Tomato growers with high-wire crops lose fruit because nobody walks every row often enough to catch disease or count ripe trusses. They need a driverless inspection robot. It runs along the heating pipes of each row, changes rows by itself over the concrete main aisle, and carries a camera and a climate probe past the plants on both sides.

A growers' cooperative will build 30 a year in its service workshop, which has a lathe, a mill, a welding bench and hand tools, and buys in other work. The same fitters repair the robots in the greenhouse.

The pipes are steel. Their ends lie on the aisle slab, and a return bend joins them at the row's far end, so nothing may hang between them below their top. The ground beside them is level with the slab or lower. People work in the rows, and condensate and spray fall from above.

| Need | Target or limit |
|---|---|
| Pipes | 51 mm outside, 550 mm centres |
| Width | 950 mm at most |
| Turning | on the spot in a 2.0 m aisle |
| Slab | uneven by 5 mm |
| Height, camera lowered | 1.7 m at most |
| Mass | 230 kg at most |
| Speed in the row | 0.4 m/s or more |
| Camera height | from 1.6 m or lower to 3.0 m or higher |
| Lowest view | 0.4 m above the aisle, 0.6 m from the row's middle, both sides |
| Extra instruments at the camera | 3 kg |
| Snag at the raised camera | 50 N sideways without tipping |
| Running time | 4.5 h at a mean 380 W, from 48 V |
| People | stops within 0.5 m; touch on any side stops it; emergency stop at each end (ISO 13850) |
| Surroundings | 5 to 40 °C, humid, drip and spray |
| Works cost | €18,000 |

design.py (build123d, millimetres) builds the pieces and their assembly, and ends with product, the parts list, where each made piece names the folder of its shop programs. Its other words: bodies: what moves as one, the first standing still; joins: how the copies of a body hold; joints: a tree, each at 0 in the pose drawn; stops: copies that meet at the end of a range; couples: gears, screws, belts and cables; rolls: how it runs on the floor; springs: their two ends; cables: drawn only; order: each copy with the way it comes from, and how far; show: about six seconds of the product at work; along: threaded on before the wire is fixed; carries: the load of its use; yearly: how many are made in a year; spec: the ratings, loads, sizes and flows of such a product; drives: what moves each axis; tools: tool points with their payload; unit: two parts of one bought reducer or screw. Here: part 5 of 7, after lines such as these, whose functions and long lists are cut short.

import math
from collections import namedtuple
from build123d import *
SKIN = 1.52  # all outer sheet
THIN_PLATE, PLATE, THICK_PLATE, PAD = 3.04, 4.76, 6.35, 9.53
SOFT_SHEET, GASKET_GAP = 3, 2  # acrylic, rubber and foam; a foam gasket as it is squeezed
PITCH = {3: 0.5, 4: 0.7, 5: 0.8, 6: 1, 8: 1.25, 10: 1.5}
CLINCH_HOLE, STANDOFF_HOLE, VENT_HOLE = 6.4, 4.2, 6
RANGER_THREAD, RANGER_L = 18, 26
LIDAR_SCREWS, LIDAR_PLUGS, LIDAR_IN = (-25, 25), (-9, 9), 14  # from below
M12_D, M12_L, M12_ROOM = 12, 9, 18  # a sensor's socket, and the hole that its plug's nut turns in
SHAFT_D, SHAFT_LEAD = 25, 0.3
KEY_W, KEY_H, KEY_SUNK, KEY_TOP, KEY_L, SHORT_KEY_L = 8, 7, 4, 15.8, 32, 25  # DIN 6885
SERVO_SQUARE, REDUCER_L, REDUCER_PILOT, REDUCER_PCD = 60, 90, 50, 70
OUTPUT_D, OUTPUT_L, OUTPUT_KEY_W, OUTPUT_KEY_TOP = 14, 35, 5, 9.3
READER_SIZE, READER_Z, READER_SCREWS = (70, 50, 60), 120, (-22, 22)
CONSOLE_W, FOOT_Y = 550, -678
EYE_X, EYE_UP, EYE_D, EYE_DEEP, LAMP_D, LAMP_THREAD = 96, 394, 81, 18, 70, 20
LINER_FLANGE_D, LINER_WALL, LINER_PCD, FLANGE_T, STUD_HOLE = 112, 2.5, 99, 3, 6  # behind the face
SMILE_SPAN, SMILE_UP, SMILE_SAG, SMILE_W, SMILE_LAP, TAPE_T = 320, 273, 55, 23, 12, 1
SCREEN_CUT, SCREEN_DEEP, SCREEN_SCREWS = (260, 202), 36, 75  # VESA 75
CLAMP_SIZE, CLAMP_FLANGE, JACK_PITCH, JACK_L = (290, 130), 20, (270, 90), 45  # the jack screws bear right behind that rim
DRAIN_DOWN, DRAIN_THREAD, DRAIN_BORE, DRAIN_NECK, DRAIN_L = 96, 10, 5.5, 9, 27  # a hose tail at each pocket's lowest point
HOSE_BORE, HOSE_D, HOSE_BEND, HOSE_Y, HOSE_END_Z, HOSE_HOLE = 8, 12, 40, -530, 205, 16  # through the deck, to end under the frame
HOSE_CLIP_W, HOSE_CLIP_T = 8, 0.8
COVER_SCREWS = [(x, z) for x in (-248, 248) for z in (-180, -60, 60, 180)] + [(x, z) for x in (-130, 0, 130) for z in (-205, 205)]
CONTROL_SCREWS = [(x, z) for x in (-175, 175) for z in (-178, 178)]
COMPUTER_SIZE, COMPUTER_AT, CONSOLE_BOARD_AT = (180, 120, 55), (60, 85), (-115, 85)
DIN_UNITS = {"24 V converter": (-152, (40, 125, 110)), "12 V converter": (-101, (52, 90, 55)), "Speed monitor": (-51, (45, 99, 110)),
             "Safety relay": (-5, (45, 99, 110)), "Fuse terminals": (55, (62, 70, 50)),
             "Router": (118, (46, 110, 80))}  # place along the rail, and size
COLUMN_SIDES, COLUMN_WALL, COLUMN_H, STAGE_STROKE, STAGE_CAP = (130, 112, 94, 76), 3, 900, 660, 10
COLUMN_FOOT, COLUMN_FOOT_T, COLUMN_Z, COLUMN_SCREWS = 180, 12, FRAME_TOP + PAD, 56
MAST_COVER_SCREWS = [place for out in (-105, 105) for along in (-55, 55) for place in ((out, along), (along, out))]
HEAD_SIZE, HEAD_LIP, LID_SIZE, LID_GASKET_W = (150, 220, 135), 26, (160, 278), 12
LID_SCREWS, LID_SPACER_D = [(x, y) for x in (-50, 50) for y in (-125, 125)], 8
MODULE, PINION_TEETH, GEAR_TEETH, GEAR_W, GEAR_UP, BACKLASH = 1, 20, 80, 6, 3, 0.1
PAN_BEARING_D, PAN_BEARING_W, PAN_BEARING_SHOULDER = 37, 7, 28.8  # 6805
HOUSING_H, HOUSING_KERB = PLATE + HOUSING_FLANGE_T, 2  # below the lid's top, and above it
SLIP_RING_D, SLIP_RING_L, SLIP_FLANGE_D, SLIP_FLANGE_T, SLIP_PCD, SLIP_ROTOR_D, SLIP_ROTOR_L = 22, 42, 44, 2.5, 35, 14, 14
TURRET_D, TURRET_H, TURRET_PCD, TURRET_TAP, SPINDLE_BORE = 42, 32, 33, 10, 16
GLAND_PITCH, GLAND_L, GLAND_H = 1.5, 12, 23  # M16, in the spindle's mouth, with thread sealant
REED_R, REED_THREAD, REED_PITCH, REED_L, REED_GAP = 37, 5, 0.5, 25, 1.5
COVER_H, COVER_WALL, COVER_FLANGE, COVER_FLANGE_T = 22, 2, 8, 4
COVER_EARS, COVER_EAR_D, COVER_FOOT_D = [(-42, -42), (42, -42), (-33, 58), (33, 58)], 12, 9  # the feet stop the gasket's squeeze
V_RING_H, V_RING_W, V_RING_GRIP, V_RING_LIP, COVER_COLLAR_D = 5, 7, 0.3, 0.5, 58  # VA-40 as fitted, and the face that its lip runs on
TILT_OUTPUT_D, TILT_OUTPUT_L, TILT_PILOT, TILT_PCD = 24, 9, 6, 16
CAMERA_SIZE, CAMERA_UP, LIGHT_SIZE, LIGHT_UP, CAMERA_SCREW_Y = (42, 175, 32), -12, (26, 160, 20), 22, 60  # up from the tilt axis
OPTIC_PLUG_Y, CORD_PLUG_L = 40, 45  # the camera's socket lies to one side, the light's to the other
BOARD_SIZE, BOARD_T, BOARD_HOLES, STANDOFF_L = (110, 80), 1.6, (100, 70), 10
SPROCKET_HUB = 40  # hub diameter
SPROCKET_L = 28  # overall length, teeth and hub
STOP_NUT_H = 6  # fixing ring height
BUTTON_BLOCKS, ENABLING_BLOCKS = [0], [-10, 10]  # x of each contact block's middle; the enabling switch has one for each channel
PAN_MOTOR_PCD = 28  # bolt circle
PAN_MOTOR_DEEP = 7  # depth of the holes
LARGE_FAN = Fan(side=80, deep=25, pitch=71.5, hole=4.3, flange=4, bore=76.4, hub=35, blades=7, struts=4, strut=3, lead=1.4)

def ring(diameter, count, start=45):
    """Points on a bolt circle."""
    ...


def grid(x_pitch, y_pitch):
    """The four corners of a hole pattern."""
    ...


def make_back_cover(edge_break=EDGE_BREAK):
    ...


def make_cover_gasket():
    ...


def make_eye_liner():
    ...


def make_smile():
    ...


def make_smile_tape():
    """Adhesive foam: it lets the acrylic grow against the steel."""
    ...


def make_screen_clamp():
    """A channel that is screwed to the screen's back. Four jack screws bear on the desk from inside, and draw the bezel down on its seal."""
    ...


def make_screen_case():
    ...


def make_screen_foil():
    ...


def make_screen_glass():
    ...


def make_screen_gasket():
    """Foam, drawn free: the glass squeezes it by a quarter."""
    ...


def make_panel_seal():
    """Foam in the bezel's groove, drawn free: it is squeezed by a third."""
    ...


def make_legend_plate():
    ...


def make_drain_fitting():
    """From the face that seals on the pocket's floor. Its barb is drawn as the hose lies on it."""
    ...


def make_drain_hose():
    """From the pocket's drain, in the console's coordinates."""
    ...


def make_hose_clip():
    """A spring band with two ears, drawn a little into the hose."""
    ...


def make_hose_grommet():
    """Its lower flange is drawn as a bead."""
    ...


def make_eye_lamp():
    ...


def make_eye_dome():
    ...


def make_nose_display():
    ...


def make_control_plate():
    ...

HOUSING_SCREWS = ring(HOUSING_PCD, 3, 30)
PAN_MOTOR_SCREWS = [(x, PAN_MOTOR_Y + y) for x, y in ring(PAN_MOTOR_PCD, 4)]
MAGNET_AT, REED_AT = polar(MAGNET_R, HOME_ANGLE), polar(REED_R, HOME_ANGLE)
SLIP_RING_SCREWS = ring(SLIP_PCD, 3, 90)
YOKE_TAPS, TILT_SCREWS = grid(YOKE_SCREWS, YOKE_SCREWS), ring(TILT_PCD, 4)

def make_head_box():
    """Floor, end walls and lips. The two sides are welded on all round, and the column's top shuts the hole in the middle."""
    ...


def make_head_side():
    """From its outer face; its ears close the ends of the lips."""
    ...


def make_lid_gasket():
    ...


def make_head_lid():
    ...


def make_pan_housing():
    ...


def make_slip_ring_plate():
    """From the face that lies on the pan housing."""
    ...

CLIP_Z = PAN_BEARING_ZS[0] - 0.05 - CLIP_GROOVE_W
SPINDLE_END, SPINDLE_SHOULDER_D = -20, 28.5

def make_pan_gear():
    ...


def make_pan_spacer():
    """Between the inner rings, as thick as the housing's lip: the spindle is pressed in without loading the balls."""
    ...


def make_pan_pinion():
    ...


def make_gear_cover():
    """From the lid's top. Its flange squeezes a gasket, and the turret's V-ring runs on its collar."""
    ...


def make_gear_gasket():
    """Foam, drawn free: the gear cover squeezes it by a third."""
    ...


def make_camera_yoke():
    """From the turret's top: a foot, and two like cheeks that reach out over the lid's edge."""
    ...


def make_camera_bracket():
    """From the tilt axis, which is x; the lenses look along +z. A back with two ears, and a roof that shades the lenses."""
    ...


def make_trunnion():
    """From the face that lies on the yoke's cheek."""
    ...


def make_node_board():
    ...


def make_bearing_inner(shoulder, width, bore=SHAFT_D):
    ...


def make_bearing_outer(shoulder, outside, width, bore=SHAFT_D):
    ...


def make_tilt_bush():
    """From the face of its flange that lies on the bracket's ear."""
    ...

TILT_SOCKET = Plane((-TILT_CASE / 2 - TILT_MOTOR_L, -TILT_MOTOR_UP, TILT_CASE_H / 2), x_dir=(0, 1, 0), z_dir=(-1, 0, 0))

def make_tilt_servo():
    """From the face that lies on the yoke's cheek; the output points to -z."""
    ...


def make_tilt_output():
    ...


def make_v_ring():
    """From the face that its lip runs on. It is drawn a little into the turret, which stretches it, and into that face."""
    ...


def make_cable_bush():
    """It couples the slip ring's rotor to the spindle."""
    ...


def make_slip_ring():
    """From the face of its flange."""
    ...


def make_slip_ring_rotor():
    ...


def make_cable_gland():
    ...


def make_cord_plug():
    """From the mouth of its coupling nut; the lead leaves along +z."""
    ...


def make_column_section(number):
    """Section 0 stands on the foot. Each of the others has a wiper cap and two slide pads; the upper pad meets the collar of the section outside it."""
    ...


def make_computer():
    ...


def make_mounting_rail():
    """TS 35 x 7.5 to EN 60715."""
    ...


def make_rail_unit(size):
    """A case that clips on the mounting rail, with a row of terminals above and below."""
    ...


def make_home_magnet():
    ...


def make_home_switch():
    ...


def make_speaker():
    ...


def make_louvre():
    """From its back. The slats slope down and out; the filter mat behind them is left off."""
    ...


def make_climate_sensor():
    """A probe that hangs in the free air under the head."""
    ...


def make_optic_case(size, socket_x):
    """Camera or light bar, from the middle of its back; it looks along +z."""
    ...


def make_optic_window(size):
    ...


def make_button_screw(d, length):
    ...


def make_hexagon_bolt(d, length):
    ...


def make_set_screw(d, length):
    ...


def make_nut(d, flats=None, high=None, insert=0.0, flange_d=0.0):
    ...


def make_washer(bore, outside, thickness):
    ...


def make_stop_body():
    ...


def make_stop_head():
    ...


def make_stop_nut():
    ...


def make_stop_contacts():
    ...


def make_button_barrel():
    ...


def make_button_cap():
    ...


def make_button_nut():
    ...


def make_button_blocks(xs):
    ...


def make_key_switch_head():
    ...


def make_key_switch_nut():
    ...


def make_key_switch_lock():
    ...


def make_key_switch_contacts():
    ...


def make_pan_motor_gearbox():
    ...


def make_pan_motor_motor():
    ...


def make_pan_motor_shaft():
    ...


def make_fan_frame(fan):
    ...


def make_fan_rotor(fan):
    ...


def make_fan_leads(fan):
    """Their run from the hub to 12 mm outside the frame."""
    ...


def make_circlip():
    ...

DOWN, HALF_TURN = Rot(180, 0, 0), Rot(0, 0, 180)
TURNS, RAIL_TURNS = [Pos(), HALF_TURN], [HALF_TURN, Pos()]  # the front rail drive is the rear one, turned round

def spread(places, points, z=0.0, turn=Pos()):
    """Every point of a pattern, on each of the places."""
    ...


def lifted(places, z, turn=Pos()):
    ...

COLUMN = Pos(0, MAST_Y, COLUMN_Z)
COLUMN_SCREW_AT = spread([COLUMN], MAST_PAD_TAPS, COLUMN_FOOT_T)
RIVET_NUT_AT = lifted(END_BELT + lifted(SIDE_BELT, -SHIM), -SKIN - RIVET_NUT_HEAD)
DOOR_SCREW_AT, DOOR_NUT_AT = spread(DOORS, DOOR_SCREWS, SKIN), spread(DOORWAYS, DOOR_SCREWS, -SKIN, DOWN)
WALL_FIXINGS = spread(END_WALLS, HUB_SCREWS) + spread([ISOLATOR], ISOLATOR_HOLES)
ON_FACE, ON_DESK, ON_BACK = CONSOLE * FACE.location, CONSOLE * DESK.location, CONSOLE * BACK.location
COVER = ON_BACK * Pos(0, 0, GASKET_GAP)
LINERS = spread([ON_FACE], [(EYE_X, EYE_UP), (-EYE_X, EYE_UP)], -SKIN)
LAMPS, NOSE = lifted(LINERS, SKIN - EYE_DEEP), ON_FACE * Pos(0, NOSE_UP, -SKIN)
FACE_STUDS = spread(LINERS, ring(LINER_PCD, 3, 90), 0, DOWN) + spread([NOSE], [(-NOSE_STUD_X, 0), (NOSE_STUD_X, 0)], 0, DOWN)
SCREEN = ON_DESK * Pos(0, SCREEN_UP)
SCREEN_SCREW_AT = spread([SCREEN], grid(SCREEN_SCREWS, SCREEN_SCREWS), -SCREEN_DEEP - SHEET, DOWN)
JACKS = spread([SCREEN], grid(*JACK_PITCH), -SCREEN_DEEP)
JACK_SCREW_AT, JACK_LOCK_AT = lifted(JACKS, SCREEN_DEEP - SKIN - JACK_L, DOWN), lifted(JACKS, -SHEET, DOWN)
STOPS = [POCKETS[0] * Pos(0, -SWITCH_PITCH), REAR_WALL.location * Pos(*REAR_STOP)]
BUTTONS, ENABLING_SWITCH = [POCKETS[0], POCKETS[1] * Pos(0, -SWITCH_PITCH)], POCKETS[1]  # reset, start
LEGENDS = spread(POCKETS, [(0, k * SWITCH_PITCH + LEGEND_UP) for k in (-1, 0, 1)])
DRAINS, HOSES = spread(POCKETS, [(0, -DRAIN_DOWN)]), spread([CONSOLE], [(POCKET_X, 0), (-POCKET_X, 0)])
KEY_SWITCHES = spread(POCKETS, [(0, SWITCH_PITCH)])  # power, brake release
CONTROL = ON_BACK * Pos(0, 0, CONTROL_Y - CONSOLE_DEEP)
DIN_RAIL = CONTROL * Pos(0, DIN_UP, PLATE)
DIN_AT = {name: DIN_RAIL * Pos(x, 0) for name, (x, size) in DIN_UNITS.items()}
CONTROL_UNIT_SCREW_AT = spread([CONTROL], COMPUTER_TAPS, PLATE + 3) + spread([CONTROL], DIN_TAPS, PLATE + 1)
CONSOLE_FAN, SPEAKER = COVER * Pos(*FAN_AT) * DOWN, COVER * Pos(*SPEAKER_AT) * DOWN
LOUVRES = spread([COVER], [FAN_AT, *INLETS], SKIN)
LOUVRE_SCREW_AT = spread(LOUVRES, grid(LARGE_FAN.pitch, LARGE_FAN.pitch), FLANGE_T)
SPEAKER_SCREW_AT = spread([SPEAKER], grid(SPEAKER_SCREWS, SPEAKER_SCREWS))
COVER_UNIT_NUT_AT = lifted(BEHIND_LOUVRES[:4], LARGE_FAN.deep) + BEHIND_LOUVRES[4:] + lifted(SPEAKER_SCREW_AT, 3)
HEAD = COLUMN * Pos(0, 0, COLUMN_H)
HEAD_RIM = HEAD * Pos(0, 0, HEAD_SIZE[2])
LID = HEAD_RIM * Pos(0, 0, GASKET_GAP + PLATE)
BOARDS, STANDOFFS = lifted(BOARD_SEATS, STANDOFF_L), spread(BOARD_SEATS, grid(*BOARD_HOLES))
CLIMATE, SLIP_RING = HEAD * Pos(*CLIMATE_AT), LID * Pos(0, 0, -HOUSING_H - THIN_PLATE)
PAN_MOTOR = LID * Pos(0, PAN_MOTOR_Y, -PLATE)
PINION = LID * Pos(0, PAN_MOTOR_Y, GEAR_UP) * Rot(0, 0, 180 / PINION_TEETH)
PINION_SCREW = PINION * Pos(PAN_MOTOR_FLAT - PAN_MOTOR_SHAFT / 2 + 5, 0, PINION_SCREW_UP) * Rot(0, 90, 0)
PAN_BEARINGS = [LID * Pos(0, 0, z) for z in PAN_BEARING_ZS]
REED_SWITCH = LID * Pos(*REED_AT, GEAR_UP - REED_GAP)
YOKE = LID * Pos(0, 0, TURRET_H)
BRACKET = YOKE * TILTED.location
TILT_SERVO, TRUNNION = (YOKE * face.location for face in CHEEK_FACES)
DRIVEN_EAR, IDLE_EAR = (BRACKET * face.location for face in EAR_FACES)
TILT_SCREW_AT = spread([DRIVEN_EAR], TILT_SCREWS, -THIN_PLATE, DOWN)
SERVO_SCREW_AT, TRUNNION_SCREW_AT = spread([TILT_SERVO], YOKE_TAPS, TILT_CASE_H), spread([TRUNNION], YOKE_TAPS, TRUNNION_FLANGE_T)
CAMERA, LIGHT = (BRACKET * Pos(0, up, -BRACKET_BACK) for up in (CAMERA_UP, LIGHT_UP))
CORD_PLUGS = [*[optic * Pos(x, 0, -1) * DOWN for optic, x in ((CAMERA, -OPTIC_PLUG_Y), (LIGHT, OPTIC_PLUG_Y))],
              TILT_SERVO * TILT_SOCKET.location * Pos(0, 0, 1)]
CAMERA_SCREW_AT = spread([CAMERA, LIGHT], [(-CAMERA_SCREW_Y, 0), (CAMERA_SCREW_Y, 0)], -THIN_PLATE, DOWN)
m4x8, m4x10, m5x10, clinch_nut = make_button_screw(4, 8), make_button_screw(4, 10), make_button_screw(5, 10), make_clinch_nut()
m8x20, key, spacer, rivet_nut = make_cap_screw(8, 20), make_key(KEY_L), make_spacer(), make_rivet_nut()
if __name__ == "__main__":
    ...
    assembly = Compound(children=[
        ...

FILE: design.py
        *[place * make_nut(4, 7, 4.6, flange_d=10) for place in lifted(FACE_STUDS, FLANGE_T)],  # Face nut
        *[place * make_eye_liner() for place in LINERS],  # Eye liner
        *[place * make_eye_lamp() for place in LAMPS],  # Eye lamp
        *[place * make_eye_dome() for place in LAMPS],  # Eye dome
        *[place * make_nut(LAMP_THREAD, 26, 5) for place in lifted(LAMPS, -LINER_WALL, DOWN)],  # Lamp nut
        NOSE * make_nose_display(),  # Nose display-1
        ON_FACE * Pos(0, SMILE_UP, -SKIN) * make_smile_tape(),  # Smile tape-1
        ON_FACE * Pos(0, SMILE_UP, -SKIN - TAPE_T) * make_smile(),  # Smile-1
        SCREEN * make_screen_case(),  # Touchscreen-1
        SCREEN * make_screen_foil(),  # Touchscreen foil-1
        SCREEN * make_screen_glass(),  # Touchscreen glass-1
        SCREEN * make_screen_gasket(),  # Touchscreen gasket-1
        SCREEN * make_panel_seal(),  # Touchscreen panel seal-1
        SCREEN * make_screen_clamp(),  # Screen clamp-1
        *[place * m4x8 for place in SCREEN_SCREW_AT],  # Screen screw
        *[place * clinch_nut for place in JACKS],  # Clamp nut
        *[place * make_hexagon_bolt(5, JACK_L) for place in JACK_SCREW_AT],  # Jack screw
        *[place * make_nut(5) for place in JACK_LOCK_AT],  # Jack lock nut
        *[place * make_legend_plate() for place in LEGENDS],  # Legend plate
        *[place * make_drain_fitting() for place in DRAINS],  # Drain fitting
        *[place * make_nut(DRAIN_THREAD, 14, 4) for place in lifted(DRAINS, -SKIN, DOWN)],  # Drain nut
        *[place * make_drain_hose() for place in HOSES],  # Drain hose
        *[place * make_hose_clip() for place in lifted(DRAINS, -DRAIN_NECK - HOSE_CLIP_W / 2 - 3)],  # Hose clip
        *[place * make_hose_grommet() for place in spread(HOSES, [(0, HOSE_Y - FOOT_Y)])],  # Hose grommet
        *[place * make_stop_body() for place in STOPS],  # Stop button
        *[place * make_stop_head() for place in STOPS],  # Stop button head
        *[place * make_stop_nut() for place in STOPS],  # Stop button nut
        *[place * make_stop_contacts() for place in STOPS],  # Stop button contacts
        *[place * make_button_barrel() for place in BUTTONS],  # Push button
        *[place * make_button_cap() for place in BUTTONS],  # Push button cap
        *[place * make_button_nut() for place in BUTTONS],  # Push button nut
        *[place * make_button_blocks(BUTTON_BLOCKS) for place in BUTTONS],  # Push button contacts
        ENABLING_SWITCH * make_button_barrel(),  # Enabling switch-1
        ENABLING_SWITCH * make_button_cap(),  # Enabling switch cap-1
        ENABLING_SWITCH * make_button_nut(),  # Enabling switch nut-1
        ENABLING_SWITCH * make_button_blocks(ENABLING_BLOCKS),  # Enabling switch contacts-1
        *[place * make_key_switch_head() for place in KEY_SWITCHES],  # Key switch
        *[place * make_key_switch_lock() for place in KEY_SWITCHES],  # Key switch lock
        *[place * make_key_switch_nut() for place in KEY_SWITCHES],  # Key switch nut
        *[place * make_key_switch_contacts() for place in KEY_SWITCHES],  # Key switch contacts

        CONTROL * make_control_plate(),  # Control plate-1
        *[place * make_button_screw(5, 12) for place in spread([CONTROL], CONTROL_SCREWS, PLATE)],  # Control plate screw
        CONTROL * Pos(*COMPUTER_AT, PLATE) * make_computer(),  # Computer-1
        DIN_RAIL * make_mounting_rail(),  # Mounting rail-1
        *[place * m4x8 for place in CONTROL_UNIT_SCREW_AT],  # Control unit screw
        DIN_AT["24 V converter"] * make_rail_unit(DIN_UNITS["24 V converter"][1]),  # 24 V converter-1
        DIN_AT["12 V converter"] * make_rail_unit(DIN_UNITS["12 V converter"][1]),  # 12 V converter-1
        DIN_AT["Speed monitor"] * make_rail_unit(DIN_UNITS["Speed monitor"][1]),  # Speed monitor-1
        DIN_AT["Safety relay"] * make_rail_unit(DIN_UNITS["Safety relay"][1]),  # Safety relay-1
        DIN_AT["Fuse terminals"] * make_rail_unit(DIN_UNITS["Fuse terminals"][1]),  # Fuse terminals-1
        DIN_AT["Router"] * make_rail_unit(DIN_UNITS["Router"][1]),  # Router-1
        *[place * make_washer(3, STANDOFF_HOLE, STANDOFF_L) for place in STANDOFFS],  # Standoff
        *[place * make_node_board() for place in BOARDS],  # Node board
        *[place * make_button_screw(3, 6) for place in lifted(STANDOFFS, STANDOFF_L + BOARD_T)],  # Board screw
        COVER * make_back_cover(),  # Back cover-1
        COVER * Pos(0, 0, -SOFT_SHEET) * make_cover_gasket(),  # Cover gasket-1
        *[place * clinch_nut for place in spread([ON_BACK], COVER_SCREWS, -SKIN, DOWN)],  # Cover nut
        *[place * m5x10 for place in spread([COVER], COVER_SCREWS, SKIN)],  # Cover screw
        CONSOLE_FAN * make_fan_frame(LARGE_FAN),  # Console fan-1
        CONSOLE_FAN * make_fan_rotor(LARGE_FAN),  # Console fan rotor-1
        CONSOLE_FAN * make_fan_leads(LARGE_FAN),  # Console fan leads-1
        *[place * make_louvre() for place in LOUVRES],  # Louvre
        *[place * make_button_screw(4, 35) for place in LOUVRE_SCREW_AT[:4]],  # Console fan screw
        *[place * m4x10 for place in LOUVRE_SCREW_AT[4:]],  # Louvre screw
        SPEAKER * make_speaker(),  # Speaker-1
        *[place * m4x10 for place in lifted(SPEAKER_SCREW_AT, -SKIN, DOWN)],  # Speaker screw
        *[place * make_nut(4) for place in COVER_UNIT_NUT_AT],  # Cover unit nut

        COLUMN * make_column_section(0),  # Column base-1
        COLUMN * make_column_section(1),  # Column lower stage-1
        COLUMN * make_column_section(2),  # Column middle stage-1
        COLUMN * make_column_section(3),  # Column top stage-1
        *[place * m8x20 for place in COLUMN_SCREW_AT],  # Column screw
        HEAD * make_head_box(),  # Head box-1
        *[HEAD * turn * Pos(HEAD_SIZE[0] / 2, 0) * make_head_side() for turn in TURNS],  # Head side
        *[place * make_button_screw(6, 12) for place in spread([HEAD], grid(COLUMN_SCREWS, COLUMN_SCREWS), THIN_PLATE)],  # Head screw
        CLIMATE * make_climate_sensor(),  # Climate sensor-1
        CLIMATE * Pos(0, 0, THIN_PLATE) * make_nut(16, 22, 5),  # Climate sensor nut-1
        HEAD_RIM * make_lid_gasket(),  # Lid gasket-1
        *[place * make_washer(4.3, LID_SPACER_D, GASKET_GAP) for place in spread([HEAD_RIM], LID_SCREWS)],  # Lid spacer
        LID * make_head_lid(),  # Head lid-1
        *[place * m4x10 for place in spread([HEAD_RIM], LID_SCREWS, -THIN_PLATE, DOWN)],  # Lid screw
        LID * make_pan_housing(),  # Pan housing-1
        LID * Pos(0, 0, -HOUSING_H) * make_slip_ring_plate(),  # Slip ring plate-1
        *[place * make_button_screw(4, 25) for place in spread([SLIP_RING], HOUSING_SCREWS, 0, DOWN)],  # Housing screw
        SLIP_RING * make_slip_ring(),  # Slip ring-1
        SLIP_RING * make_slip_ring_rotor(),  # Slip ring rotor-1
        *[place * make_button_screw(4, 6) for place in spread([SLIP_RING], SLIP_RING_SCREWS, -SLIP_FLANGE_T, DOWN)],  # Slip ring screw
        *[place * make_bearing_inner(PAN_BEARING_SHOULDER, PAN_BEARING_W) for place in PAN_BEARINGS],  # Pan bearing inner ring
        *[place * make_bearing_outer(PAN_BEARING_SHOULDER, PAN_BEARING_D, PAN_BEARING_W) for place in PAN_BEARINGS],  # Pan bearing outer ring
        PAN_BEARINGS[0] * Pos(0, 0, PAN_BEARING_W) * make_pan_spacer(),  # Pan spacer-1
        LID * make_pan_gear(),  # Pan gear-1
        LID * Pos(0, 0, CLIP_Z + 0.1) * make_circlip(),  # Circlip-1
        LID * Pos(*MAGNET_AT, GEAR_UP) * make_home_magnet(),  # Home magnet-1
        REED_SWITCH * make_home_switch(),  # Home switch-1
        LID * Pos(*REED_AT, -PLATE) * DOWN * make_nut(REED_THREAD, 7, 2.5),  # Home switch nut-1
        PAN_MOTOR * make_pan_motor_gearbox(),  # Pan gearbox-1
        PAN_MOTOR * make_pan_motor_motor(),  # Pan motor-1
        PINION * Pos(0, 0, -GEAR_UP - PLATE) * make_pan_motor_shaft(),  # Pan motor shaft-1
        *[place * make_button_screw(3, 10) for place in spread([LID], PAN_MOTOR_SCREWS)],  # Pan motor screw
        PINION * make_pan_pinion(),  # Pan pinion-1
        PINION_SCREW * make_set_screw(4, 5),  # Pinion screw-1
        LID * make_gear_gasket(),  # Gear gasket-1
        LID * make_gear_cover(),  # Gear cover-1
        *[place * m4x10 for place in spread([LID], COVER_EARS, GASKET_GAP + COVER_FLANGE_T)],  # Gear cover screw
        YOKE * Pos(0, 0, -V_RING_W) * make_v_ring(),  # V-ring seal-1
        YOKE * make_camera_yoke(),  # Camera yoke-1
        LID * Pos(0, 0, SPINDLE_END) * DOWN * make_cable_bush(),  # Cable bush-1
        YOKE * Pos(0, 0, PLATE) * make_cable_gland(),  # Cable gland-1
        *[place * make_button_screw(4, 12) for place in spread([YOKE], ring(TURRET_PCD, 4), PLATE)],  # Bracket screw, thread lock
        TILT_SERVO * make_tilt_servo(),  # Tilt servo-1
        DRIVEN_EAR * Pos(0, 0, TILT_OUTPUT_L) * make_tilt_output(),  # Tilt servo output-1
        *[place * make_button_screw(4, 40) for place in SERVO_SCREW_AT],  # Servo screw, thread lock
        TRUNNION * make_trunnion(),  # Trunnion-1
        *[place * m4x10 for place in TRUNNION_SCREW_AT],  # Trunnion screw, thread lock
        BRACKET * make_camera_bracket(),  # Camera bracket-1
        IDLE_EAR * make_tilt_bush(),  # Tilt bush-1
        *[place * make_button_screw(3, 8) for place in TILT_SCREW_AT],  # Tilt screw, thread lock
        CAMERA * make_optic_case(CAMERA_SIZE, -OPTIC_PLUG_Y),  # Camera-1
        CAMERA * make_optic_window(CAMERA_SIZE),  # Camera window-1
        LIGHT * make_optic_case(LIGHT_SIZE, OPTIC_PLUG_Y),  # Light bar-1
        LIGHT * make_optic_window(LIGHT_SIZE),  # Light bar window-1
        *[place * m4x8 for place in CAMERA_SCREW_AT],  # Camera screw, thread lock
        *[place * make_cord_plug() for place in CORD_PLUGS],  # Cord plug
    ])


# ---- Product
def each(name, *numbers):
    return [f"{name}-{k}" for k in numbers]


def run(name, first, last):
    return each(name, *range(first, last + 1))


def copy(number, *names):
    return [f"{name}-{number}" for name in names]


def at(place, x=0.0, y=0.0, z=0.0):
    return [round(c, 3) for c in (place * Pos(x, y, z)).position]


def facing(place, way=1):
    return [round(way * c, 5) for c in Plane(place).z_dir]


def bought(name, material, finish, grams, *threads):
    return {"bought": name, "material": material, "finish": finish, "grams": grams, "threads": [thread for group in threads for thread in group]}


def tapped(d, points, start, end, pitch=None, male=False):
    return [{"male": male, "d": d, "pitch": pitch or PITCH[d], "from": [x, y, start], "to": [x, y, end]} for x, y in points]


def barrel(d, pitch, start, end):
    return tapped(d, [(0, 0)], start, end, pitch, male=True)


def m12_socket(x):
    return tapped(M12_D, [(x, 0)], 0, -M12_L, 1, male=True)


def panel_nut(d, pitch, high, grams):
    return bought(f"panel nut M{d} x {pitch}", "brass C360", "nickel", grams, tapped(d, [(0, 0)], 0, high, pitch))


def sprocket_threads(bore, key_top):
    return [{"male": False, "d": 6, "pitch": 1, "from": [SPROCKET_HUB / 2, 0, SPROCKET_L / 2], "to": [key_top, 0, SPROCKET_L / 2]},
            {"male": False, "d": 6, "pitch": 1, "from": [0, SPROCKET_HUB / 2, SPROCKET_L / 2], "to": [0, bore / 2, SPROCKET_L / 2]}]


def gearmotor(role, name, stator_grams, rotor_grams):
    return {f"{role} reducer": bought(name, "steel", "blackened steel", 850, tapped(5, ring(REDUCER_PCD, 4), 0, -10)),
            f"{role} reducer output": bought(name, "steel", "steel", 400),
            f"{role} motor stator": bought(name, "aluminium", "black paint", stator_grams),
            f"{role} motor rotor": bought(name, "steel", "steel", rotor_grams), f"{role} motor brake": bought(name, "steel", "black paint", 400),
            f"{role} motor encoder": bought(name, "PA6-GF30", "black plastic", 130)}


GREY, CHARCOAL, FRAME_BLACK, YELLOW = "#85878a paint", "#45464f paint", "#26272b paint", "#f2a911"
STEEL, SHEET_STEEL, ALUMINIUM, SHEET_ALUMINIUM = "mild steel S235", "steel DC01", "aluminium 6061-T6", "aluminium 5052-H32"
MADE = {
    (STEEL, FRAME_BLACK): ["Side rail", "Cross member", "End beam", "Stub", "Bearer", "Post", "Castor post", "Axle pad", "Castor pad", "Mast pad",
                           "Drive cheek", "Spring plate", "Motor plate", "Reader plate"],
    (SHEET_STEEL, FRAME_BLACK): ["Floor pan", "Battery tray", "Chain guard"],
    (SHEET_STEEL, GREY): ["Lower skirt", "Upper tier", "Front deck", "Rear deck", "Deck rib", "Wheel guard"],
    (SHEET_STEEL, CHARCOAL): ["Hood", "Body side", "Roof rib", "Mast cover", "Service door", "Face panel", "Right face edge", "Left face edge",
                              "Pocket wall", "Pocket floor", "Right console side", "Left console side", "Console back", "Back cover"],
    (STEEL, CHARCOAL): ["Console bar"],
    (SHEET_STEEL, "zinc steel"): ["Battery strap", "Screen clamp", "Bearing cap"],
    (STEEL, "zinc steel"): ["Motor slide"],
    ("stainless steel 304", "stainless steel"): ["Belt shim"],
    ("steel C45", "black zinc"): ["Rail axle", "Axle journal", "Wheel shaft", "Wheel cap", "Roller hub"],
    ("steel C45", "blackened steel"): ["Pan pinion"],
    ("stainless steel 303", "stainless steel"): ["Spacer", "Sleeve", "Pan spacer"],
    ("spring steel", "black paint"): ["Wheel spring"],
    ("acetal (POM)", "#d9d0b2 plastic"): ["Roller"],
    (ALUMINIUM, "#4a4b4f paint"): ["Bearing block"],
    (ALUMINIUM, "black anodised aluminium"): ["Swing arm", "Spring seat", "Pan housing", "Pan gear", "Trunnion"],
    (ALUMINIUM, YELLOW + " paint"): ["Eye liner"],
    ("aluminium 6063-T6", "aluminium"): ["Edge carrier"],
    (SHEET_ALUMINIUM, "aluminium"): ["Drive plate", "Control plate", "Slip ring plate"],
    (SHEET_ALUMINIUM, GREY): ["Head box", "Head side", "Head lid", "Camera yoke", "Camera bracket"],
    ("acrylic", YELLOW + " plastic"): ["Smile"],
    ("rubber EPDM", "black rubber"): ["Window kerb", "Battery mat"],
    ("foam", "dark grey foam"): ["Smile tape", "Battery pad", "Door gasket", "Cover gasket", "Lid gasket", "Gear gasket", "Mast collar"],
    ("PA12", "#45464f plastic"): ["Gear cover"],
    ("FR4", "green"): ["Node board"],
}
# Zinc plated. Every screw of the running gear, and the pinion's, goes in with medium thread lock; the gear cover's with thread sealant.
FASTENERS = {
    "ISO7380 M3x6": ["Board screw"], "ISO7380 M3x8": ["Tilt screw, thread lock"], "ISO7380 M3x10": ["Pan motor screw"],
    "ISO7380 M4x6": ["Guard screw", "Slip ring screw"],
    "ISO7380 M4x8": ["Reader screw", "Drive unit screw", "Lidar screw", "Screen screw", "Control unit screw", "Camera screw, thread lock"],
    "ISO7380 M4x10": ["Speaker screw", "Louvre screw", "Lid screw", "Gear cover screw", "Trunnion screw, thread lock"],
    "ISO7380 M4x12": ["Bracket screw, thread lock"], "ISO7380 M4x16": ["Edge screw"],
    "ISO7380 M4x25": ["Housing screw"], "ISO7380 M4x35": ["Console fan screw"], "ISO7380 M4x40": ["Servo screw, thread lock"],
    "ISO7380 M5x10": ["Door screw", "Seam screw", "Foot screw", "Roof screw", "Mast cover screw", "Cover screw", "Wall screw"],
    "ISO7380 M5x12": ["Control plate screw"], "ISO7380 M6x12": ["Head screw"],
    "CLINCH M5": ["Door nut", "Seam nut", "Foot nut", "Roof nut", "Mast cover nut", "Cover nut", "Wall nut", "Clamp nut"],
    "STANDOFF M3x10": ["Standoff"], "STUD M5x16": ["Pan stud"], "ISO4017 M5x45": ["Jack screw"], "ISO4032 M5": ["Jack lock nut"],
    "ISO4762 M5x16": ["Motor screw"], "ISO4762 M5x60": ["Arm screw"], "ISO4762 M6x12": ["Castor screw"], "ISO4762 M6x20": ["Spring seat screw"],
    "ISO4762 M6x30": ["Roller screw"], "ISO4762 M8x16": ["Slide screw"],
    "ISO4762 M8x20": ["Block screw", "Column screw"], "ISO4762 M10x30": ["Wheel screw"], "ISO4017 M10x80": ["Pivot bolt"],
    "ISO4026 M4x5": ["Pinion screw"], "ISO4026 M6x6": ["Key screw"], "ISO4026 M6x10": ["Sprocket screw", "Hub screw"],
    "ISO4032 M4": ["Cover unit nut"], "ISO7040 M5": ["Stud nut"], "ISO7040 M10": ["Pivot nut"], "ISO7089 M8": ["Slide washer"],
}
STANDARD = {"MAGNET 5x3": ["Home magnet"]}
PAN_BEARING_NAME = "deep groove ball bearing 6805-2RS, 25 x 37 x 7, stainless, sealed"
AXLE_BEARING_NAME = "self-aligning ball bearing 2204-2RS C3, 20 x 47 x 18, sealed"
WHEEL_BEARING_NAME = "hub bearing, double-row angular contact ball bearing 25 x 52 x 37, sealed"
CASTOR_NAME = "swivel castor, top plate 77 x 67, 60 x 28 polyurethane on steel, 150 kg"
WHEEL_NAME = "drive wheel 200 x 50, polyurethane on aluminium, bore 25, keyway 8, 400 kg"
COLUMN_NAME = ("lifting column actuator, 4 sections, motor 24 V 60 W, synchronised self-locking lead screw, 500 N, "
               "encoder, limit switches, inner coiled cable")
STOP_NAME = "emergency stop 22 mm, flat head 38, turn to release, 2 NC"
BUTTON_NAME = "push button 22 mm, flush, chrome bezel, 1 NO, 24 V"
ENABLING_NAME = "three-position enabling switch 22 mm, off, on, off, two channels, 24 V, IEC 60947-5-8, IP65"
ISOLATOR_NAME = "battery main switch 48 V 100 A, M8 studs, IP67, with panel seal"
BUS_BAR_NAME = "two-pole bus bar 100 A, with a clip-on cover that parts the poles"
DRAIN_NAME = "bulkhead hose tail M10 x 1 for 8 mm hose, with sealing lip and nut"
TILT_NAME = "servo actuator with self-locking worm gearbox, 24 V 0.8 A, 3 N m, 6 N m peak, 15 rpm, absolute encoder, RS-485, IP67"
KEY_SWITCH_NAME = "key switch 22 mm, off and on, chrome bezel, 1 NO, 60 V"
PAN_MOTOR_NAME = "planetary gear motor 36 mm, 24 V, 60 rpm, 3 N m, encoder"
SLIP_RING_NAME = "capsule slip ring 22 mm with flange, Ethernet and six ways of 2 A, IP54"
CONSOLE_FAN_NAME, SCREEN_NAME = "axial fan 80 x 80 x 25, 24 V, 64 m3/h", "panel touchscreen 10 inch, 24 V 8 W, IP65 front, with panel seal"
LIDAR_NAME = "planar lidar with switching outputs for a slow field and a stop field, 24 V 3 W, Ethernet, IP65"
LAMP_NAME, LIGHT_NAME = "dome lamp 70 mm, LED, 24 V 2 W, IP67", "light bar, LED, 24 V 5 W, IP67"
CAMERA_NAME = "stereo depth camera, 24 V 4 W, Ethernet, IP65"
OPTIC_TAPS = tapped(4, [(-CAMERA_SCREW_Y, 0), (CAMERA_SCREW_Y, 0)], 0, 8)
UNITS = {
    **gearmotor("Rail", "servo motor 48 V 400 W, 1.27 N m at 3000 rpm, with planetary reducer 25:1, spring brake and sin/cos safety encoder, IP65",
                900, 300),
    **gearmotor("Floor", "servo motor 48 V 200 W, 0.64 N m at 3000 rpm, with planetary reducer 40:1, spring brake and sin/cos safety encoder, IP65",
                600, 200),
    "Axle bearing inner ring": bought(AXLE_BEARING_NAME, "steel", "steel", 42),
    "Axle bearing outer ring": bought(AXLE_BEARING_NAME, "steel", "steel", 98),

    "Wheel bearing inner ring": bought(WHEEL_BEARING_NAME, "steel", "steel", 120),
    "Wheel bearing outer ring": bought(WHEEL_BEARING_NAME, "steel", "steel", 190),
    "Pan bearing inner ring": bought(PAN_BEARING_NAME, "stainless steel", "stainless steel", 8),
    "Pan bearing outer ring": bought(PAN_BEARING_NAME, "stainless steel", "stainless steel", 14),
    "V-ring seal": bought("V-ring seal VA-40, FKM, greased", "rubber FKM", "black rubber", 4),
    "Tilt servo": bought(TILT_NAME, "aluminium", "black anodised aluminium", 285,
                         [{"male": True, "d": M12_D, "pitch": 1, "from": at(TILT_SOCKET.location), "to": at(TILT_SOCKET.location, z=M12_L)}]),
    "Tilt servo output": bought(TILT_NAME, "stainless steel", "stainless steel", 65, tapped(3, TILT_SCREWS, -TILT_OUTPUT_L, 7 - TILT_OUTPUT_L)),
    "Tilt bush": bought("flanged plain bush 20 x 23 x 7, flange 30, plastic", "acetal (POM)", "grey plastic", 1.6),
    "Legend plate": bought("blank legend plate 28 x 9, self-adhesive", "ABS", "#d8bd55 plastic", 0.3),
    "Drain fitting": bought(DRAIN_NAME, "PA6", "black plastic", 1.5, barrel(DRAIN_THREAD, 1, -1, -DRAIN_NECK)),
    "Drain nut": bought(DRAIN_NAME, "PA6", "black plastic", 0.5, tapped(DRAIN_THREAD, [(0, 0)], 0, 4, 1)),
    "Drain hose": {**bought("hose 8 x 12, cut to length", "rubber EPDM", "black rubber", 50), "flexible": True},
    "Hose clip": {**bought("spring band hose clip 12 x 8", "stainless steel", "stainless steel", 2), "flexible": True},
    "Hose grommet": {**bought("rubber grommet, hole 16, bore 12, sheet 1.5", "rubber EPDM", "black rubber", 1), "flexible": True},
    "Support ring": bought("support ring DIN 988, 42 x 52 x 2.5, hardened", "spring steel", "steel", 14),
    "Rivet nut": bought("blind rivet nut M4, flat head, sheet 0.5-3, steel", "steel", "zinc steel", 1.3, tapped(4, [(0, 0)], -5.5, -10)),
    "Cable duct": bought("slotted cable duct 60 x 25 with lid, self-adhesive, cut to 340", "PVC", "grey plastic", 105),
    "Home switch": bought("reed switch in a threaded barrel M5 x 0.5 x 25, 1 NO", "stainless steel", "stainless steel", 3,
                          barrel(REED_THREAD, REED_PITCH, 0, -REED_L)),
    "Home switch nut": panel_nut(REED_THREAD, REED_PITCH, 2.5, 0.5),
    "Face stud": bought("weld stud M4 x 12, ISO 13918 PT, steel 4.8, copper plated", "steel", "copper", 1.04, barrel(4, 0.7, 2, 12)),
    "Face nut": bought("serrated flange nut M4, class 8, zinc plated", "steel", "zinc steel", 1.46, tapped(4, [(0, 0)], 0, 4.6)),
    "Hub key": bought("parallel key DIN6885 A 8 x 7 x 32, steel C45", "steel C45", "steel", 13.3),
    "Wheel key": bought("parallel key DIN6885 A 8 x 7 x 32, steel C45", "steel C45", "steel", 13.3),
    "Sprocket key": bought("parallel key DIN6885 A 8 x 7 x 25, steel C45", "steel C45", "steel", 10.2),
    "Axle sprocket": bought("sprocket 06B-1, 17 teeth, bore 25, keyway 8", "steel C45", "blackened steel", 185, sprocket_threads(SHAFT_D, KEY_TOP)),
    "Motor sprocket": bought("sprocket 06B-1, 17 teeth, bore 14, keyway 5", "steel C45", "blackened steel", 260,
                             sprocket_threads(OUTPUT_D, OUTPUT_KEY_TOP)),
    "Chain": bought("roller chain 06B-1, 50 pitches, closed by a connecting link", "steel", "blackened steel", 195),
    "Pivot bush": bought("flanged plain bush 16 x 18 x 17, flange 24, plastic", "acetal (POM)", "grey plastic", 1.6),
    "Cable bush": bought("ribbed push-in cable bush, hole 16, bore 14", "PA6", "black plastic", 0.7),
    "Cable gland": bought("cable gland M16 x 1.5 with a three-hole seal for 5, 3.5 and 3 mm, IP68", "PA6", "black plastic", 7,
                          barrel(SPINDLE_BORE, GLAND_PITCH, 0, -GLAND_L)),
    "Cord plug": bought("moulded M12 cord end, straight, IP67", "TPU", "black plastic", 14, tapped(M12_D, [(0, 0)], 0, M12_L - 1, 1)),
    "Slip ring": bought(SLIP_RING_NAME, "aluminium", "black plastic", 35),
    "Slip ring rotor": bought(SLIP_RING_NAME, "PA6", "black plastic", 15),
    "Lid spacer": bought("spacer ring 4.3 x 8 x 2", "stainless steel", "stainless steel", 0.6),
    "Brow seal": bought("self-adhesive hollow D strip 14 x 12, cut to length", "rubber EPDM", "black rubber", 32),
    "Wheel centre": bought(WHEEL_NAME, "aluminium", "aluminium", 1050),
    "Tyre": bought(WHEEL_NAME, "polyurethane", "#3a3128 rubber", 480),
    "Castor plate": bought(CASTOR_NAME, "steel", "zinc steel", 170),
    "Castor fork": bought(CASTOR_NAME, "steel", "zinc steel", 170),
    "Castor wheel": bought(CASTOR_NAME, "polyurethane", "dark grey plastic", 260),
    "Code reader": bought("floor code reader, camera with ring light, 24 V 4 W, IP67", "aluminium", "black paint", 220,
                          tapped(4, [(x, 0) for x in READER_SCREWS], 0, 8)),
    "Battery": bought("LiFePO4 battery pack 48 V 40 Ah with handles, protection board and thermistors, 80 A", "steel", "dark blue paint", 20000),
    "Servo driver": bought("servo driver 48 V, 15 A, 30 A peak, separate 24 V logic supply, quick stop, safe torque off, encoder pass-through, "
                           "brake output and release input, RS-485", "aluminium", "black anodised aluminium", 450),
    "Lift driver": bought("DC motor driver 24 V, 10 A, separate 24 V logic supply, encoder and limit inputs, quick stop, safe torque off, RS-485",
                          "aluminium", "black anodised aluminium", 380),
    "Contactor": bought("DC contactor 48 V 100 A with mirror contact, coil 24 V", "PA6-GF30", "black plastic", 400),
    "Precharge unit": bought("precharge unit 48 V, fused 47 ohm resistor and relay, contactor output", "PA6-GF30", "grey plastic", 110),
    "Brake release": bought("brake release supply 24 V 2 A, with its own 1.2 Ah battery, charger and fuse", "ABS", "grey plastic", 1250),
    "Fuse block": bought("two-pole fuse block 58 V 100 A, four plug ways of 20 A, with cover", "PA6-GF30", "black plastic", 230),
    "Main fuse": bought("bolt-down fuse 60 A 58 V in its holder", "PA6-GF30", "black plastic", 110),
    "Control fuse": bought("bolt-down fuse 20 A 58 V in its holder", "PA6-GF30", "black plastic", 45),
    "Charge fuse": bought("bolt-down fuse 30 A 58 V in its holder", "PA6-GF30", "black plastic", 45),
    "Charge diode": bought("ideal diode module 80 V 40 A", "aluminium", "black anodised aluminium", 90),
    "Bus bar": bought(BUS_BAR_NAME, "PA6-GF30", "black plastic", 190),
    "Bus bar cover": bought(BUS_BAR_NAME, "PC", "red plastic", 22),
    "Inertial unit": bought("inertial sensor, nine axes, 5 V USB", "aluminium", "red paint", 60),
    "Grommet": {**bought("split rubber grommet, hole 32, two ways of 8.5, sheet 1.5", "rubber", "black rubber", 6), "flexible": True},
    "Tube plug": bought("ribbed plug for square tube 38.1 x 1 to 2.5", "LDPE", "black plastic", 8),
    "Aerial": bought("puck aerial, WLAN and LTE, IP67", "ASA", "black plastic", 70, barrel(16, 1.5, -1, -14)),
    "Aerial nut": panel_nut(16, 1.5, 5, 8),
    "Main switch": bought(ISOLATOR_NAME, "PA6-GF30", "red plastic", 230),
    "Main switch seal": bought(ISOLATOR_NAME, "rubber EPDM", "black rubber", 2),
    "Charge socket": bought("charging socket 58 V 30 A with pilot contact and cap, IP67", "PA6-GF30", "black plastic", 45, barrel(22, 1.5, -1, -14)),
    "Panel nut": panel_nut(22, 1.5, 5, 10),
    "Safety edge": bought("safety edge, EPDM profile 28 x 17 with contact strip and 8k2 resistor, cut to length", "rubber EPDM", "black rubber", 980),
    "Range sensor": bought("ultrasonic range sensor M18, 24 V, RS-485, IP67", "PBT-GF30", "black plastic", 25, barrel(RANGER_THREAD, 1, -1, -20)),
    "Sensor hub": bought("M12 junction box, six ports, 24 V and RS-485, IP67", "PBT-GF30", "black plastic", 130),
    "Range sensor nut": panel_nut(RANGER_THREAD, 1, 4, 8),
    "Lidar": bought(LIDAR_NAME, "aluminium", "white paint", 260, tapped(4, [(x, LIDAR_IN) for x in LIDAR_SCREWS], 0, 10)),
    "Lidar cap": bought(LIDAR_NAME, "PC", "grey plastic", 0.6),
    "Lidar window": bought(LIDAR_NAME, "PC", "black plastic", 20),
    "Eye lamp": bought(LAMP_NAME, "aluminium", "chrome", 55, barrel(LAMP_THREAD, 1.5, -1, -16)),
    "Eye dome": bought(LAMP_NAME, "PC", "#43464c plastic", 25),
    "Lamp nut": panel_nut(LAMP_THREAD, 1.5, 5, 11),
    "Nose display": bought("status display 80 x 47, blue backlight, 24 V 1 W, RS-485", "PC", "#6db4ee plastic", 75),
    "Touchscreen": bought(SCREEN_NAME, "aluminium", "#b9bcc6 paint", 1250,
                          tapped(4, grid(SCREEN_SCREWS, SCREEN_SCREWS), -SCREEN_DEEP, 8 - SCREEN_DEEP)),
    "Touchscreen foil": bought(SCREEN_NAME, "PET", "#5f6474 plastic", 15),
    "Touchscreen glass": bought(SCREEN_NAME, "glass", "#a7b5bd paint", 220),
    "Touchscreen gasket": bought(SCREEN_NAME, "foam", "black foam", 2),
    "Touchscreen panel seal": bought(SCREEN_NAME, "foam", "black foam", 3),
    "Stop button": bought(STOP_NAME, "PA6", "black plastic", 14, barrel(22, 1.5, -13, -0.5)),
    "Stop button head": bought(STOP_NAME, "PA6", "#e2434b plastic", 14),
    "Stop button nut": bought(STOP_NAME, "PA6", "black plastic", 4, tapped(22, [(0, 0)], -SKIN - STOP_NUT_H, -SKIN, 1.5)),
    "Stop button contacts": bought(STOP_NAME, "PA6", "grey plastic", 28),
    "Push button": bought(BUTTON_NAME, "PA6", "chrome", 12, barrel(22, 1.5, -1, -14)),
    "Push button cap": bought(BUTTON_NAME, "PC", "#12a06e plastic", 2.5),
    "Push button nut": bought(BUTTON_NAME, "PA6", "black plastic", 3, tapped(22, [(0, 0)], -SKIN, -SKIN - 5, 1.5)),
    "Push button contacts": bought(BUTTON_NAME, "PA6", "grey plastic", 30),
    "Enabling switch": bought(ENABLING_NAME, "PA6", "black plastic", 12, barrel(22, 1.5, -1, -14)),
    "Enabling switch cap": bought(ENABLING_NAME, "PC", "yellow plastic", 2.5),
    "Enabling switch nut": bought(ENABLING_NAME, "PA6", "black plastic", 3, tapped(22, [(0, 0)], -SKIN, -SKIN - 5, 1.5)),
    "Enabling switch contacts": bought(ENABLING_NAME, "PA6", "grey plastic", 42),
    "Key switch": bought(KEY_SWITCH_NAME, "zinc", "chrome", 12, barrel(22, 1.5, -1.5, -16)),
    "Key switch lock": bought(KEY_SWITCH_NAME, "brass", "nickel", 24),
    "Key switch nut": bought(KEY_SWITCH_NAME, "PA6", "black plastic", 2.5, tapped(22, [(0, 0)], -SKIN, -SKIN - 5, 1.5)),
    "Key switch contacts": bought(KEY_SWITCH_NAME, "PA6", "grey plastic", 20),
    "Computer": bought("fanless industrial computer, 12 V 40 W", "aluminium", "dark grey paint", 1500),
    "Mounting rail": bought("mounting rail TS 35 x 7.5, EN 60715, 350 long", "steel", "zinc steel", 120),
    "24 V converter": bought("rail-mount DC converter 48 V to 24 V, 10 A, remote on and off", "aluminium", "aluminium", 650),
    "12 V converter": bought("rail-mount DC converter 48 V to 12 V, 5 A, remote on and off", "PC", "dark grey plastic", 220),
    "Safety relay": bought("rail-mount programmable safety relay 24 V, contacts 8 A, timed outputs, Ethernet, for stop buttons, enabling switch, "
                           "8k2 edges, lidar fields and feedback", "PA6", "yellow plastic", 260),
    "Speed monitor": bought("rail-mount safe speed and direction monitor for four sin/cos encoders, 24 V 3 W, PL d", "PA6", "yellow plastic", 240),
    "Fuse terminals": bought("rail-mount fuse terminals 4 mm2, ten ways, 2 to 10 A", "PA6", "grey plastic", 180),
    "Router": bought("rail-mount WLAN and LTE router, 24 V 6 W, eight Ethernet ports that pass 24 V on", "aluminium", "dark grey paint", 380),
    "Console fan": bought(CONSOLE_FAN_NAME, "PBT-GF30", "black plastic", 43.5),
    "Console fan rotor": bought(CONSOLE_FAN_NAME, "PBT-GF30", "black plastic", 30),
    "Console fan leads": bought(CONSOLE_FAN_NAME, "PVC", "red plastic", 0.18),
    "Speaker": bought("loudspeaker 66 mm, 8 ohm 5 W, splash-proof", "steel", "black paint", 130),
    "Louvre": bought("louvre for an 80 mm fan, with filter mat, IP54", "ABS", "dark grey plastic", 38),
    "Column base": bought(COLUMN_NAME, "aluminium", "aluminium", 6000),
    "Column lower stage": bought(COLUMN_NAME, "aluminium", "aluminium", 3200),
    "Column middle stage": bought(COLUMN_NAME, "aluminium", "aluminium", 2600),
    "Column top stage": bought(COLUMN_NAME, "aluminium", "aluminium", 2000, tapped(6, grid(COLUMN_SCREWS, COLUMN_SCREWS), COLUMN_H, COLUMN_H - 14)),
    "Climate sensor": bought("probe for temperature, humidity and CO2, M16, 24 V, RS-485, IP65", "ABS", "white plastic", 35, barrel(16, 1.5, 1, 14)),
    "Climate sensor nut": panel_nut(16, 1.5, 5, 8),
    "Circlip": {**bought("shaft circlip DIN 471 25 x 1.2, groove 23.9 x 1.3", "spring steel", "blackened steel", 1.84), "flexible": True},
    "Pan gearbox": bought(PAN_MOTOR_NAME, "steel", "steel", 181.7, tapped(3, ring(PAN_MOTOR_PCD, 4), 0, -PAN_MOTOR_DEEP)),
    "Pan motor": bought(PAN_MOTOR_NAME, "steel", "zinc steel", 227),
    "Pan motor shaft": bought(PAN_MOTOR_NAME, "steel", "steel", 11),
    "Camera": bought(CAMERA_NAME, "aluminium", "black anodised aluminium", 330, OPTIC_TAPS, m12_socket(-OPTIC_PLUG_Y)),
    "Camera window": bought(CAMERA_NAME, "glass", "smoked glass", 25),
    "Light bar": bought(LIGHT_NAME, "aluminium", "black anodised aluminium", 130, OPTIC_TAPS, m12_socket(OPTIC_PLUG_Y)),
    "Light bar window": bought(LIGHT_NAME, "PC", "white plastic", 8),
}


def axle_end(k):
    """What turns with the axle at its end number k."""
    return [*copy(k, "Axle journal", "Hub key", "Roller hub", "Roller", "Hub screw", "Spacer", "Axle bearing inner ring"),
            *run("Roller screw", 4 * k - 3, 4 * k)]


def motor_parts(role, k):
    return copy(k, f"{role} reducer", f"{role} motor stator", f"{role} motor brake", f"{role} motor encoder")


def whole_motor(role, k):
    return motor_parts(role, k) + copy(k, f"{role} reducer output", f"{role} motor rotor")


def bearing(kind, k):
    return copy(k, f"{kind} bearing inner ring", f"{kind} bearing outer ring")


SIDES = ((1, "right", 1), (2, "left", -1))  # number, name, sign of x
RAIL_ENDS = ((1, "front"), (2, "rear"))
STAGES = ("chassis", "lower stage", "middle stage", "top stage")
COLUMN_PARTS = copy(1, "Column base", "Column lower stage", "Column middle stage", "Column top stage")
BODIES = {
    "chassis": ["Side rail-1"],
    **{f"{end} axle": [*copy(k, "Rail axle", "Sprocket key", "Axle sprocket", "Sprocket screw", "Key screw"), *axle_end(2 * k - 1), *axle_end(2 * k)]
       for k, end in RAIL_ENDS},
    **{f"{end} output": [*copy(k, "Rail reducer output", "Motor sprocket"), *copy(k + 2, "Sprocket screw", "Key screw")] for k, end in RAIL_ENDS},
    **{f"{end} rotor": [f"Rail motor rotor-{k}"] for k, end in RAIL_ENDS},
    **{f"{side} arm": [*copy(k, "Swing arm", "Support ring", "Wheel bearing outer ring", "Bearing cap", "Spring seat", "Spring seat screw"),
                       *motor_parts("Floor", k), *run("Pivot bush", 2 * k - 1, 2 * k), *run("Arm screw", 4 * k - 3, 4 * k)]
       for k, side, way in SIDES},
    **{f"{side} wheel": [*copy(k, "Wheel shaft", "Wheel bearing inner ring", "Floor reducer output", "Wheel key", "Wheel centre", "Tyre", "Wheel cap",
                               "Wheel screw"), f"Spacer-{k + 4}"] for k, side, way in SIDES},
    **{f"{side} rotor": [f"Floor motor rotor-{k}"] for k, side, way in SIDES},
    **{f"castor {part} {k}": [f"Castor {part}-{k}"] for k in range(1, 5) for part in ("fork", "wheel")},
    "lower stage": COLUMN_PARTS[1:2],
    "middle stage": COLUMN_PARTS[2:3],
    "top stage": [*copy(1, "Column top stage", "Head box", "Climate sensor", "Climate sensor nut", "Lid gasket", "Head lid", "Pan housing",
                        "Slip ring plate", "Slip ring", "Pan gearbox", "Pan motor", "Home switch", "Home switch nut", "Gear gasket", "Gear cover"),
                  "Node board-2", *run("Head side", 1, 2), *run("Standoff", 5, 8), *run("Board screw", 5, 8), *run("Head screw", 1, 4),
                  *run("Lid spacer", 1, 4), *run("Lid screw", 1, 4), *run("Housing screw", 1, 3), *run("Slip ring screw", 1, 3),
                  *run("Pan bearing outer ring", 1, 2), *run("Pan motor screw", 1, 4), *run("Gear cover screw", 1, len(COVER_EARS))],
    "turret": [*copy(1, "Pan gear", "Pan spacer", "Home magnet", "Circlip", "Cable bush", "Slip ring rotor", "V-ring seal", "Camera yoke", "Cable gland",
                     "Tilt servo", "Trunnion"), "Cord plug-3", *run("Pan bearing inner ring", 1, 2), *run("Bracket screw, thread lock", 1, 4),
               *run("Servo screw, thread lock", 1, 4), *run("Trunnion screw, thread lock", 1, 4)],
    "camera": [*copy(1, "Camera bracket", "Tilt servo output", "Tilt bush", "Camera", "Camera window", "Light bar", "Light bar window"),
               *run("Cord plug", 1, 2), *run("Tilt screw, thread lock", 1, 4), *run("Camera screw, thread lock", 1, 4)],
    "pinion": copy(1, "Pan motor shaft", "Pan pinion", "Pinion screw"),
}


def joined(how, pieces, hosts):
    """Joins the pieces to their hosts, an equal share to each host in turn."""
    return [[piece, hosts[k * len(hosts) // len(pieces)], how] for k, piece in enumerate(pieces)]


RAILS, CONSOLE_SIDES, FACE_EDGES = run("Side rail", 1, 2), copy(1, "Right console side", "Left console side"), copy(1, "Right face edge",
                                                                                                                    "Left face edge")
RIVET_NUT_HOSTS = [RAILS[at(nut)[0] < 0] if facing(nut)[0] else f"End beam-{1 + (at(nut)[1] > 0)}" for nut in RIVET_NUT_AT]
JOINS = [
    *[[member, rail, "weld"] for member in [*run("Cross member", 1, 6), "Floor pan-1"] for rail in RAILS],
    *joined("weld", run("Stub", 1, 4), each("Cross member", 1, 6)),
    *joined("weld", run("Stub", 1, 4), run("End beam", 1, 2)),
    *[[bearer, member, "weld"] for bearer in run("Bearer", 1, 2) for member in each("Cross member", 3, 4)],
    *joined("weld", run("Post", 1, 4), each("Cross member", 1, 6)),
    *joined("weld", run("Post", 1, 4) + run("Castor post", 1, 4), RAILS * 4),
    *joined("weld", run("Axle pad", 1, 4) + run("Castor pad", 1, 4), run("Post", 1, 4) + run("Castor post", 1, 4)),
    *[[cheek, member, "weld"] for cheek in run("Drive cheek", 1, 4) for member in each("Cross member", 3, 4)],
    *joined("weld", run("Drive cheek", 1, 4), run("Spring plate", 1, 2)),
    *joined("weld", each("Cross member", 4, 5), ["Mast pad-1"]),
    *joined("weld", each("Cross member", 1, 2, 5, 6), run("Motor plate", 1, 2)),
    ["Reader plate-1", "Cross member-3", "weld"],
    *joined("weld", ["Battery tray-1", *run("Cross member", 2, 5), *run("Bearer", 1, 2)], ["Floor pan-1"]),
    *joined("weld", run("Body side", 1, 2) + run("Roof rib", 1, 2), ["Hood-1"]),
    *joined("weld", copy(1, "Front deck", "Rear deck"), run("Upper tier", 1, 2)),
    *joined("weld", run("Deck rib", 1, 2), ["Rear deck-1"]),
    *joined("weld", run("Head side", 1, 2), ["Head box-1"]),
    *joined("weld", [*FACE_EDGES, *run("Pocket wall", 1, 2), *run("Face stud", 1, 8)], ["Face panel-1"]),
    *joined("weld", run("Pocket floor", 1, 2), run("Pocket wall", 1, 2)),
    *[[piece, side, "weld"] for piece in ["Console back-1", *run("Console bar", 1, 2)] for side in CONSOLE_SIDES],
    *joined("press", run("Pan stud", 1, 6), ["Floor pan-1"]),
    *joined("press", run("Tube plug", 1, 8), RAILS + run("End beam", 1, 2)),
    *joined("press", run("Door nut", 1, len(DOOR_NUT_AT)), run("Body side", 1, 2)),
    *joined("press", run("Seam nut", 1, 10), FACE_EDGES),
    *joined("press", run("Foot nut", 1, 4) + run("Roof nut", 1, 4), CONSOLE_SIDES * 2),
    *joined("press", run("Mast cover nut", 1, len(MAST_COVER_SCREWS)) + run("Wall nut", 1, len(WALL_FIXINGS)), ["Hood-1"]),
    *joined("press", run("Cover nut", 1, len(COVER_SCREWS)), ["Console back-1"]),
    *joined("press", run("Clamp nut", 1, 4), ["Screen clamp-1"]),
    *joined("press", run("Standoff", 1, 8), copy(1, "Control plate", "Head box")),
    *[[f"Rivet nut-{k}", host, "crimp"] for k, host in enumerate(RIVET_NUT_HOSTS, 1)],  # a setting tool folds each one behind the wall
    *joined("press", run("Axle journal", 1, 4), run("Rail axle", 1, 2)),
    *joined("press", run("Axle bearing inner ring", 1, 4), run("Axle journal", 1, 4)),
    *joined("press", run("Axle bearing outer ring", 1, 4), run("Bearing block", 1, 4)),
    *joined("press", run("Wheel bearing inner ring", 1, 2), run("Wheel shaft", 1, 2)),
    *joined("press", run("Wheel bearing outer ring", 1, 2), run("Swing arm", 1, 2)),  # H7, and held between support ring and cap
    *joined("press", run("Floor reducer output", 1, 2), run("Wheel shaft", 1, 2)),  # a push fit, k6 in H7: its key carries the torque
    *joined("press", run("Pivot bush", 1, 4), run("Swing arm", 1, 2)),
    *joined("press", run("Pan bearing inner ring", 1, 2), ["Pan gear-1"]),  # a push fit, j5, between shoulder and circlip
    ["Cable bush-1", "Pan gear-1", "press"], ["Slip ring rotor-1", "Cable bush-1", "press"],
    *joined("press", run("Pan bearing outer ring", 1, 2), ["Pan housing-1"]),
    ["Tilt bush-1", "Camera bracket-1", "press"], ["V-ring seal-1", "Pan gear-1", "press"],
    *joined("press", run("Drain hose", 1, 2), run("Drain fitting", 1, 2)),
    *joined("clamp", run("Hose clip", 1, 2), run("Drain hose", 1, 2)),
    *joined("snap", run("Safety edge", 1, 2), run("Edge carrier", 1, 2)),
    *joined("snap", copy(1, *DIN_UNITS), ["Mounting rail-1"]), ["Bus bar cover-1", "Bus bar-1", "snap"],
    ["Smile-1", "Smile tape-1", "glue"], ["Smile tape-1", "Face panel-1", "glue"],
    *joined("glue", run("Battery pad", 1, 2), ["Battery strap-1"]), ["Battery mat-1", "Battery tray-1", "glue"],
    ["Window kerb-1", "Hood-1", "glue"], ["Home magnet-1", "Pan gear-1", "glue"],
    *joined("glue", run("Cable duct", 1, 2), ["Floor pan-1"]),  # the ducts come with foam tape on their backs
    *joined("glue", run("Roof rib", 1, 2), ["Cable duct-3"]),
    *joined("glue", run("Door gasket", 1, 2), run("Service door", 1, 2)), ["Mast collar-1", "Mast cover-1", "glue"],
    ["Cover gasket-1", "Back cover-1", "glue"], ["Lid gasket-1", "Head box-1", "glue"], ["Brow seal-1", "Console back-1", "glue"],
    ["Gear gasket-1", "Head lid-1", "glue"], *joined("glue", run("Legend plate", 1, len(LEGENDS)), run("Pocket floor", 1, 2)),
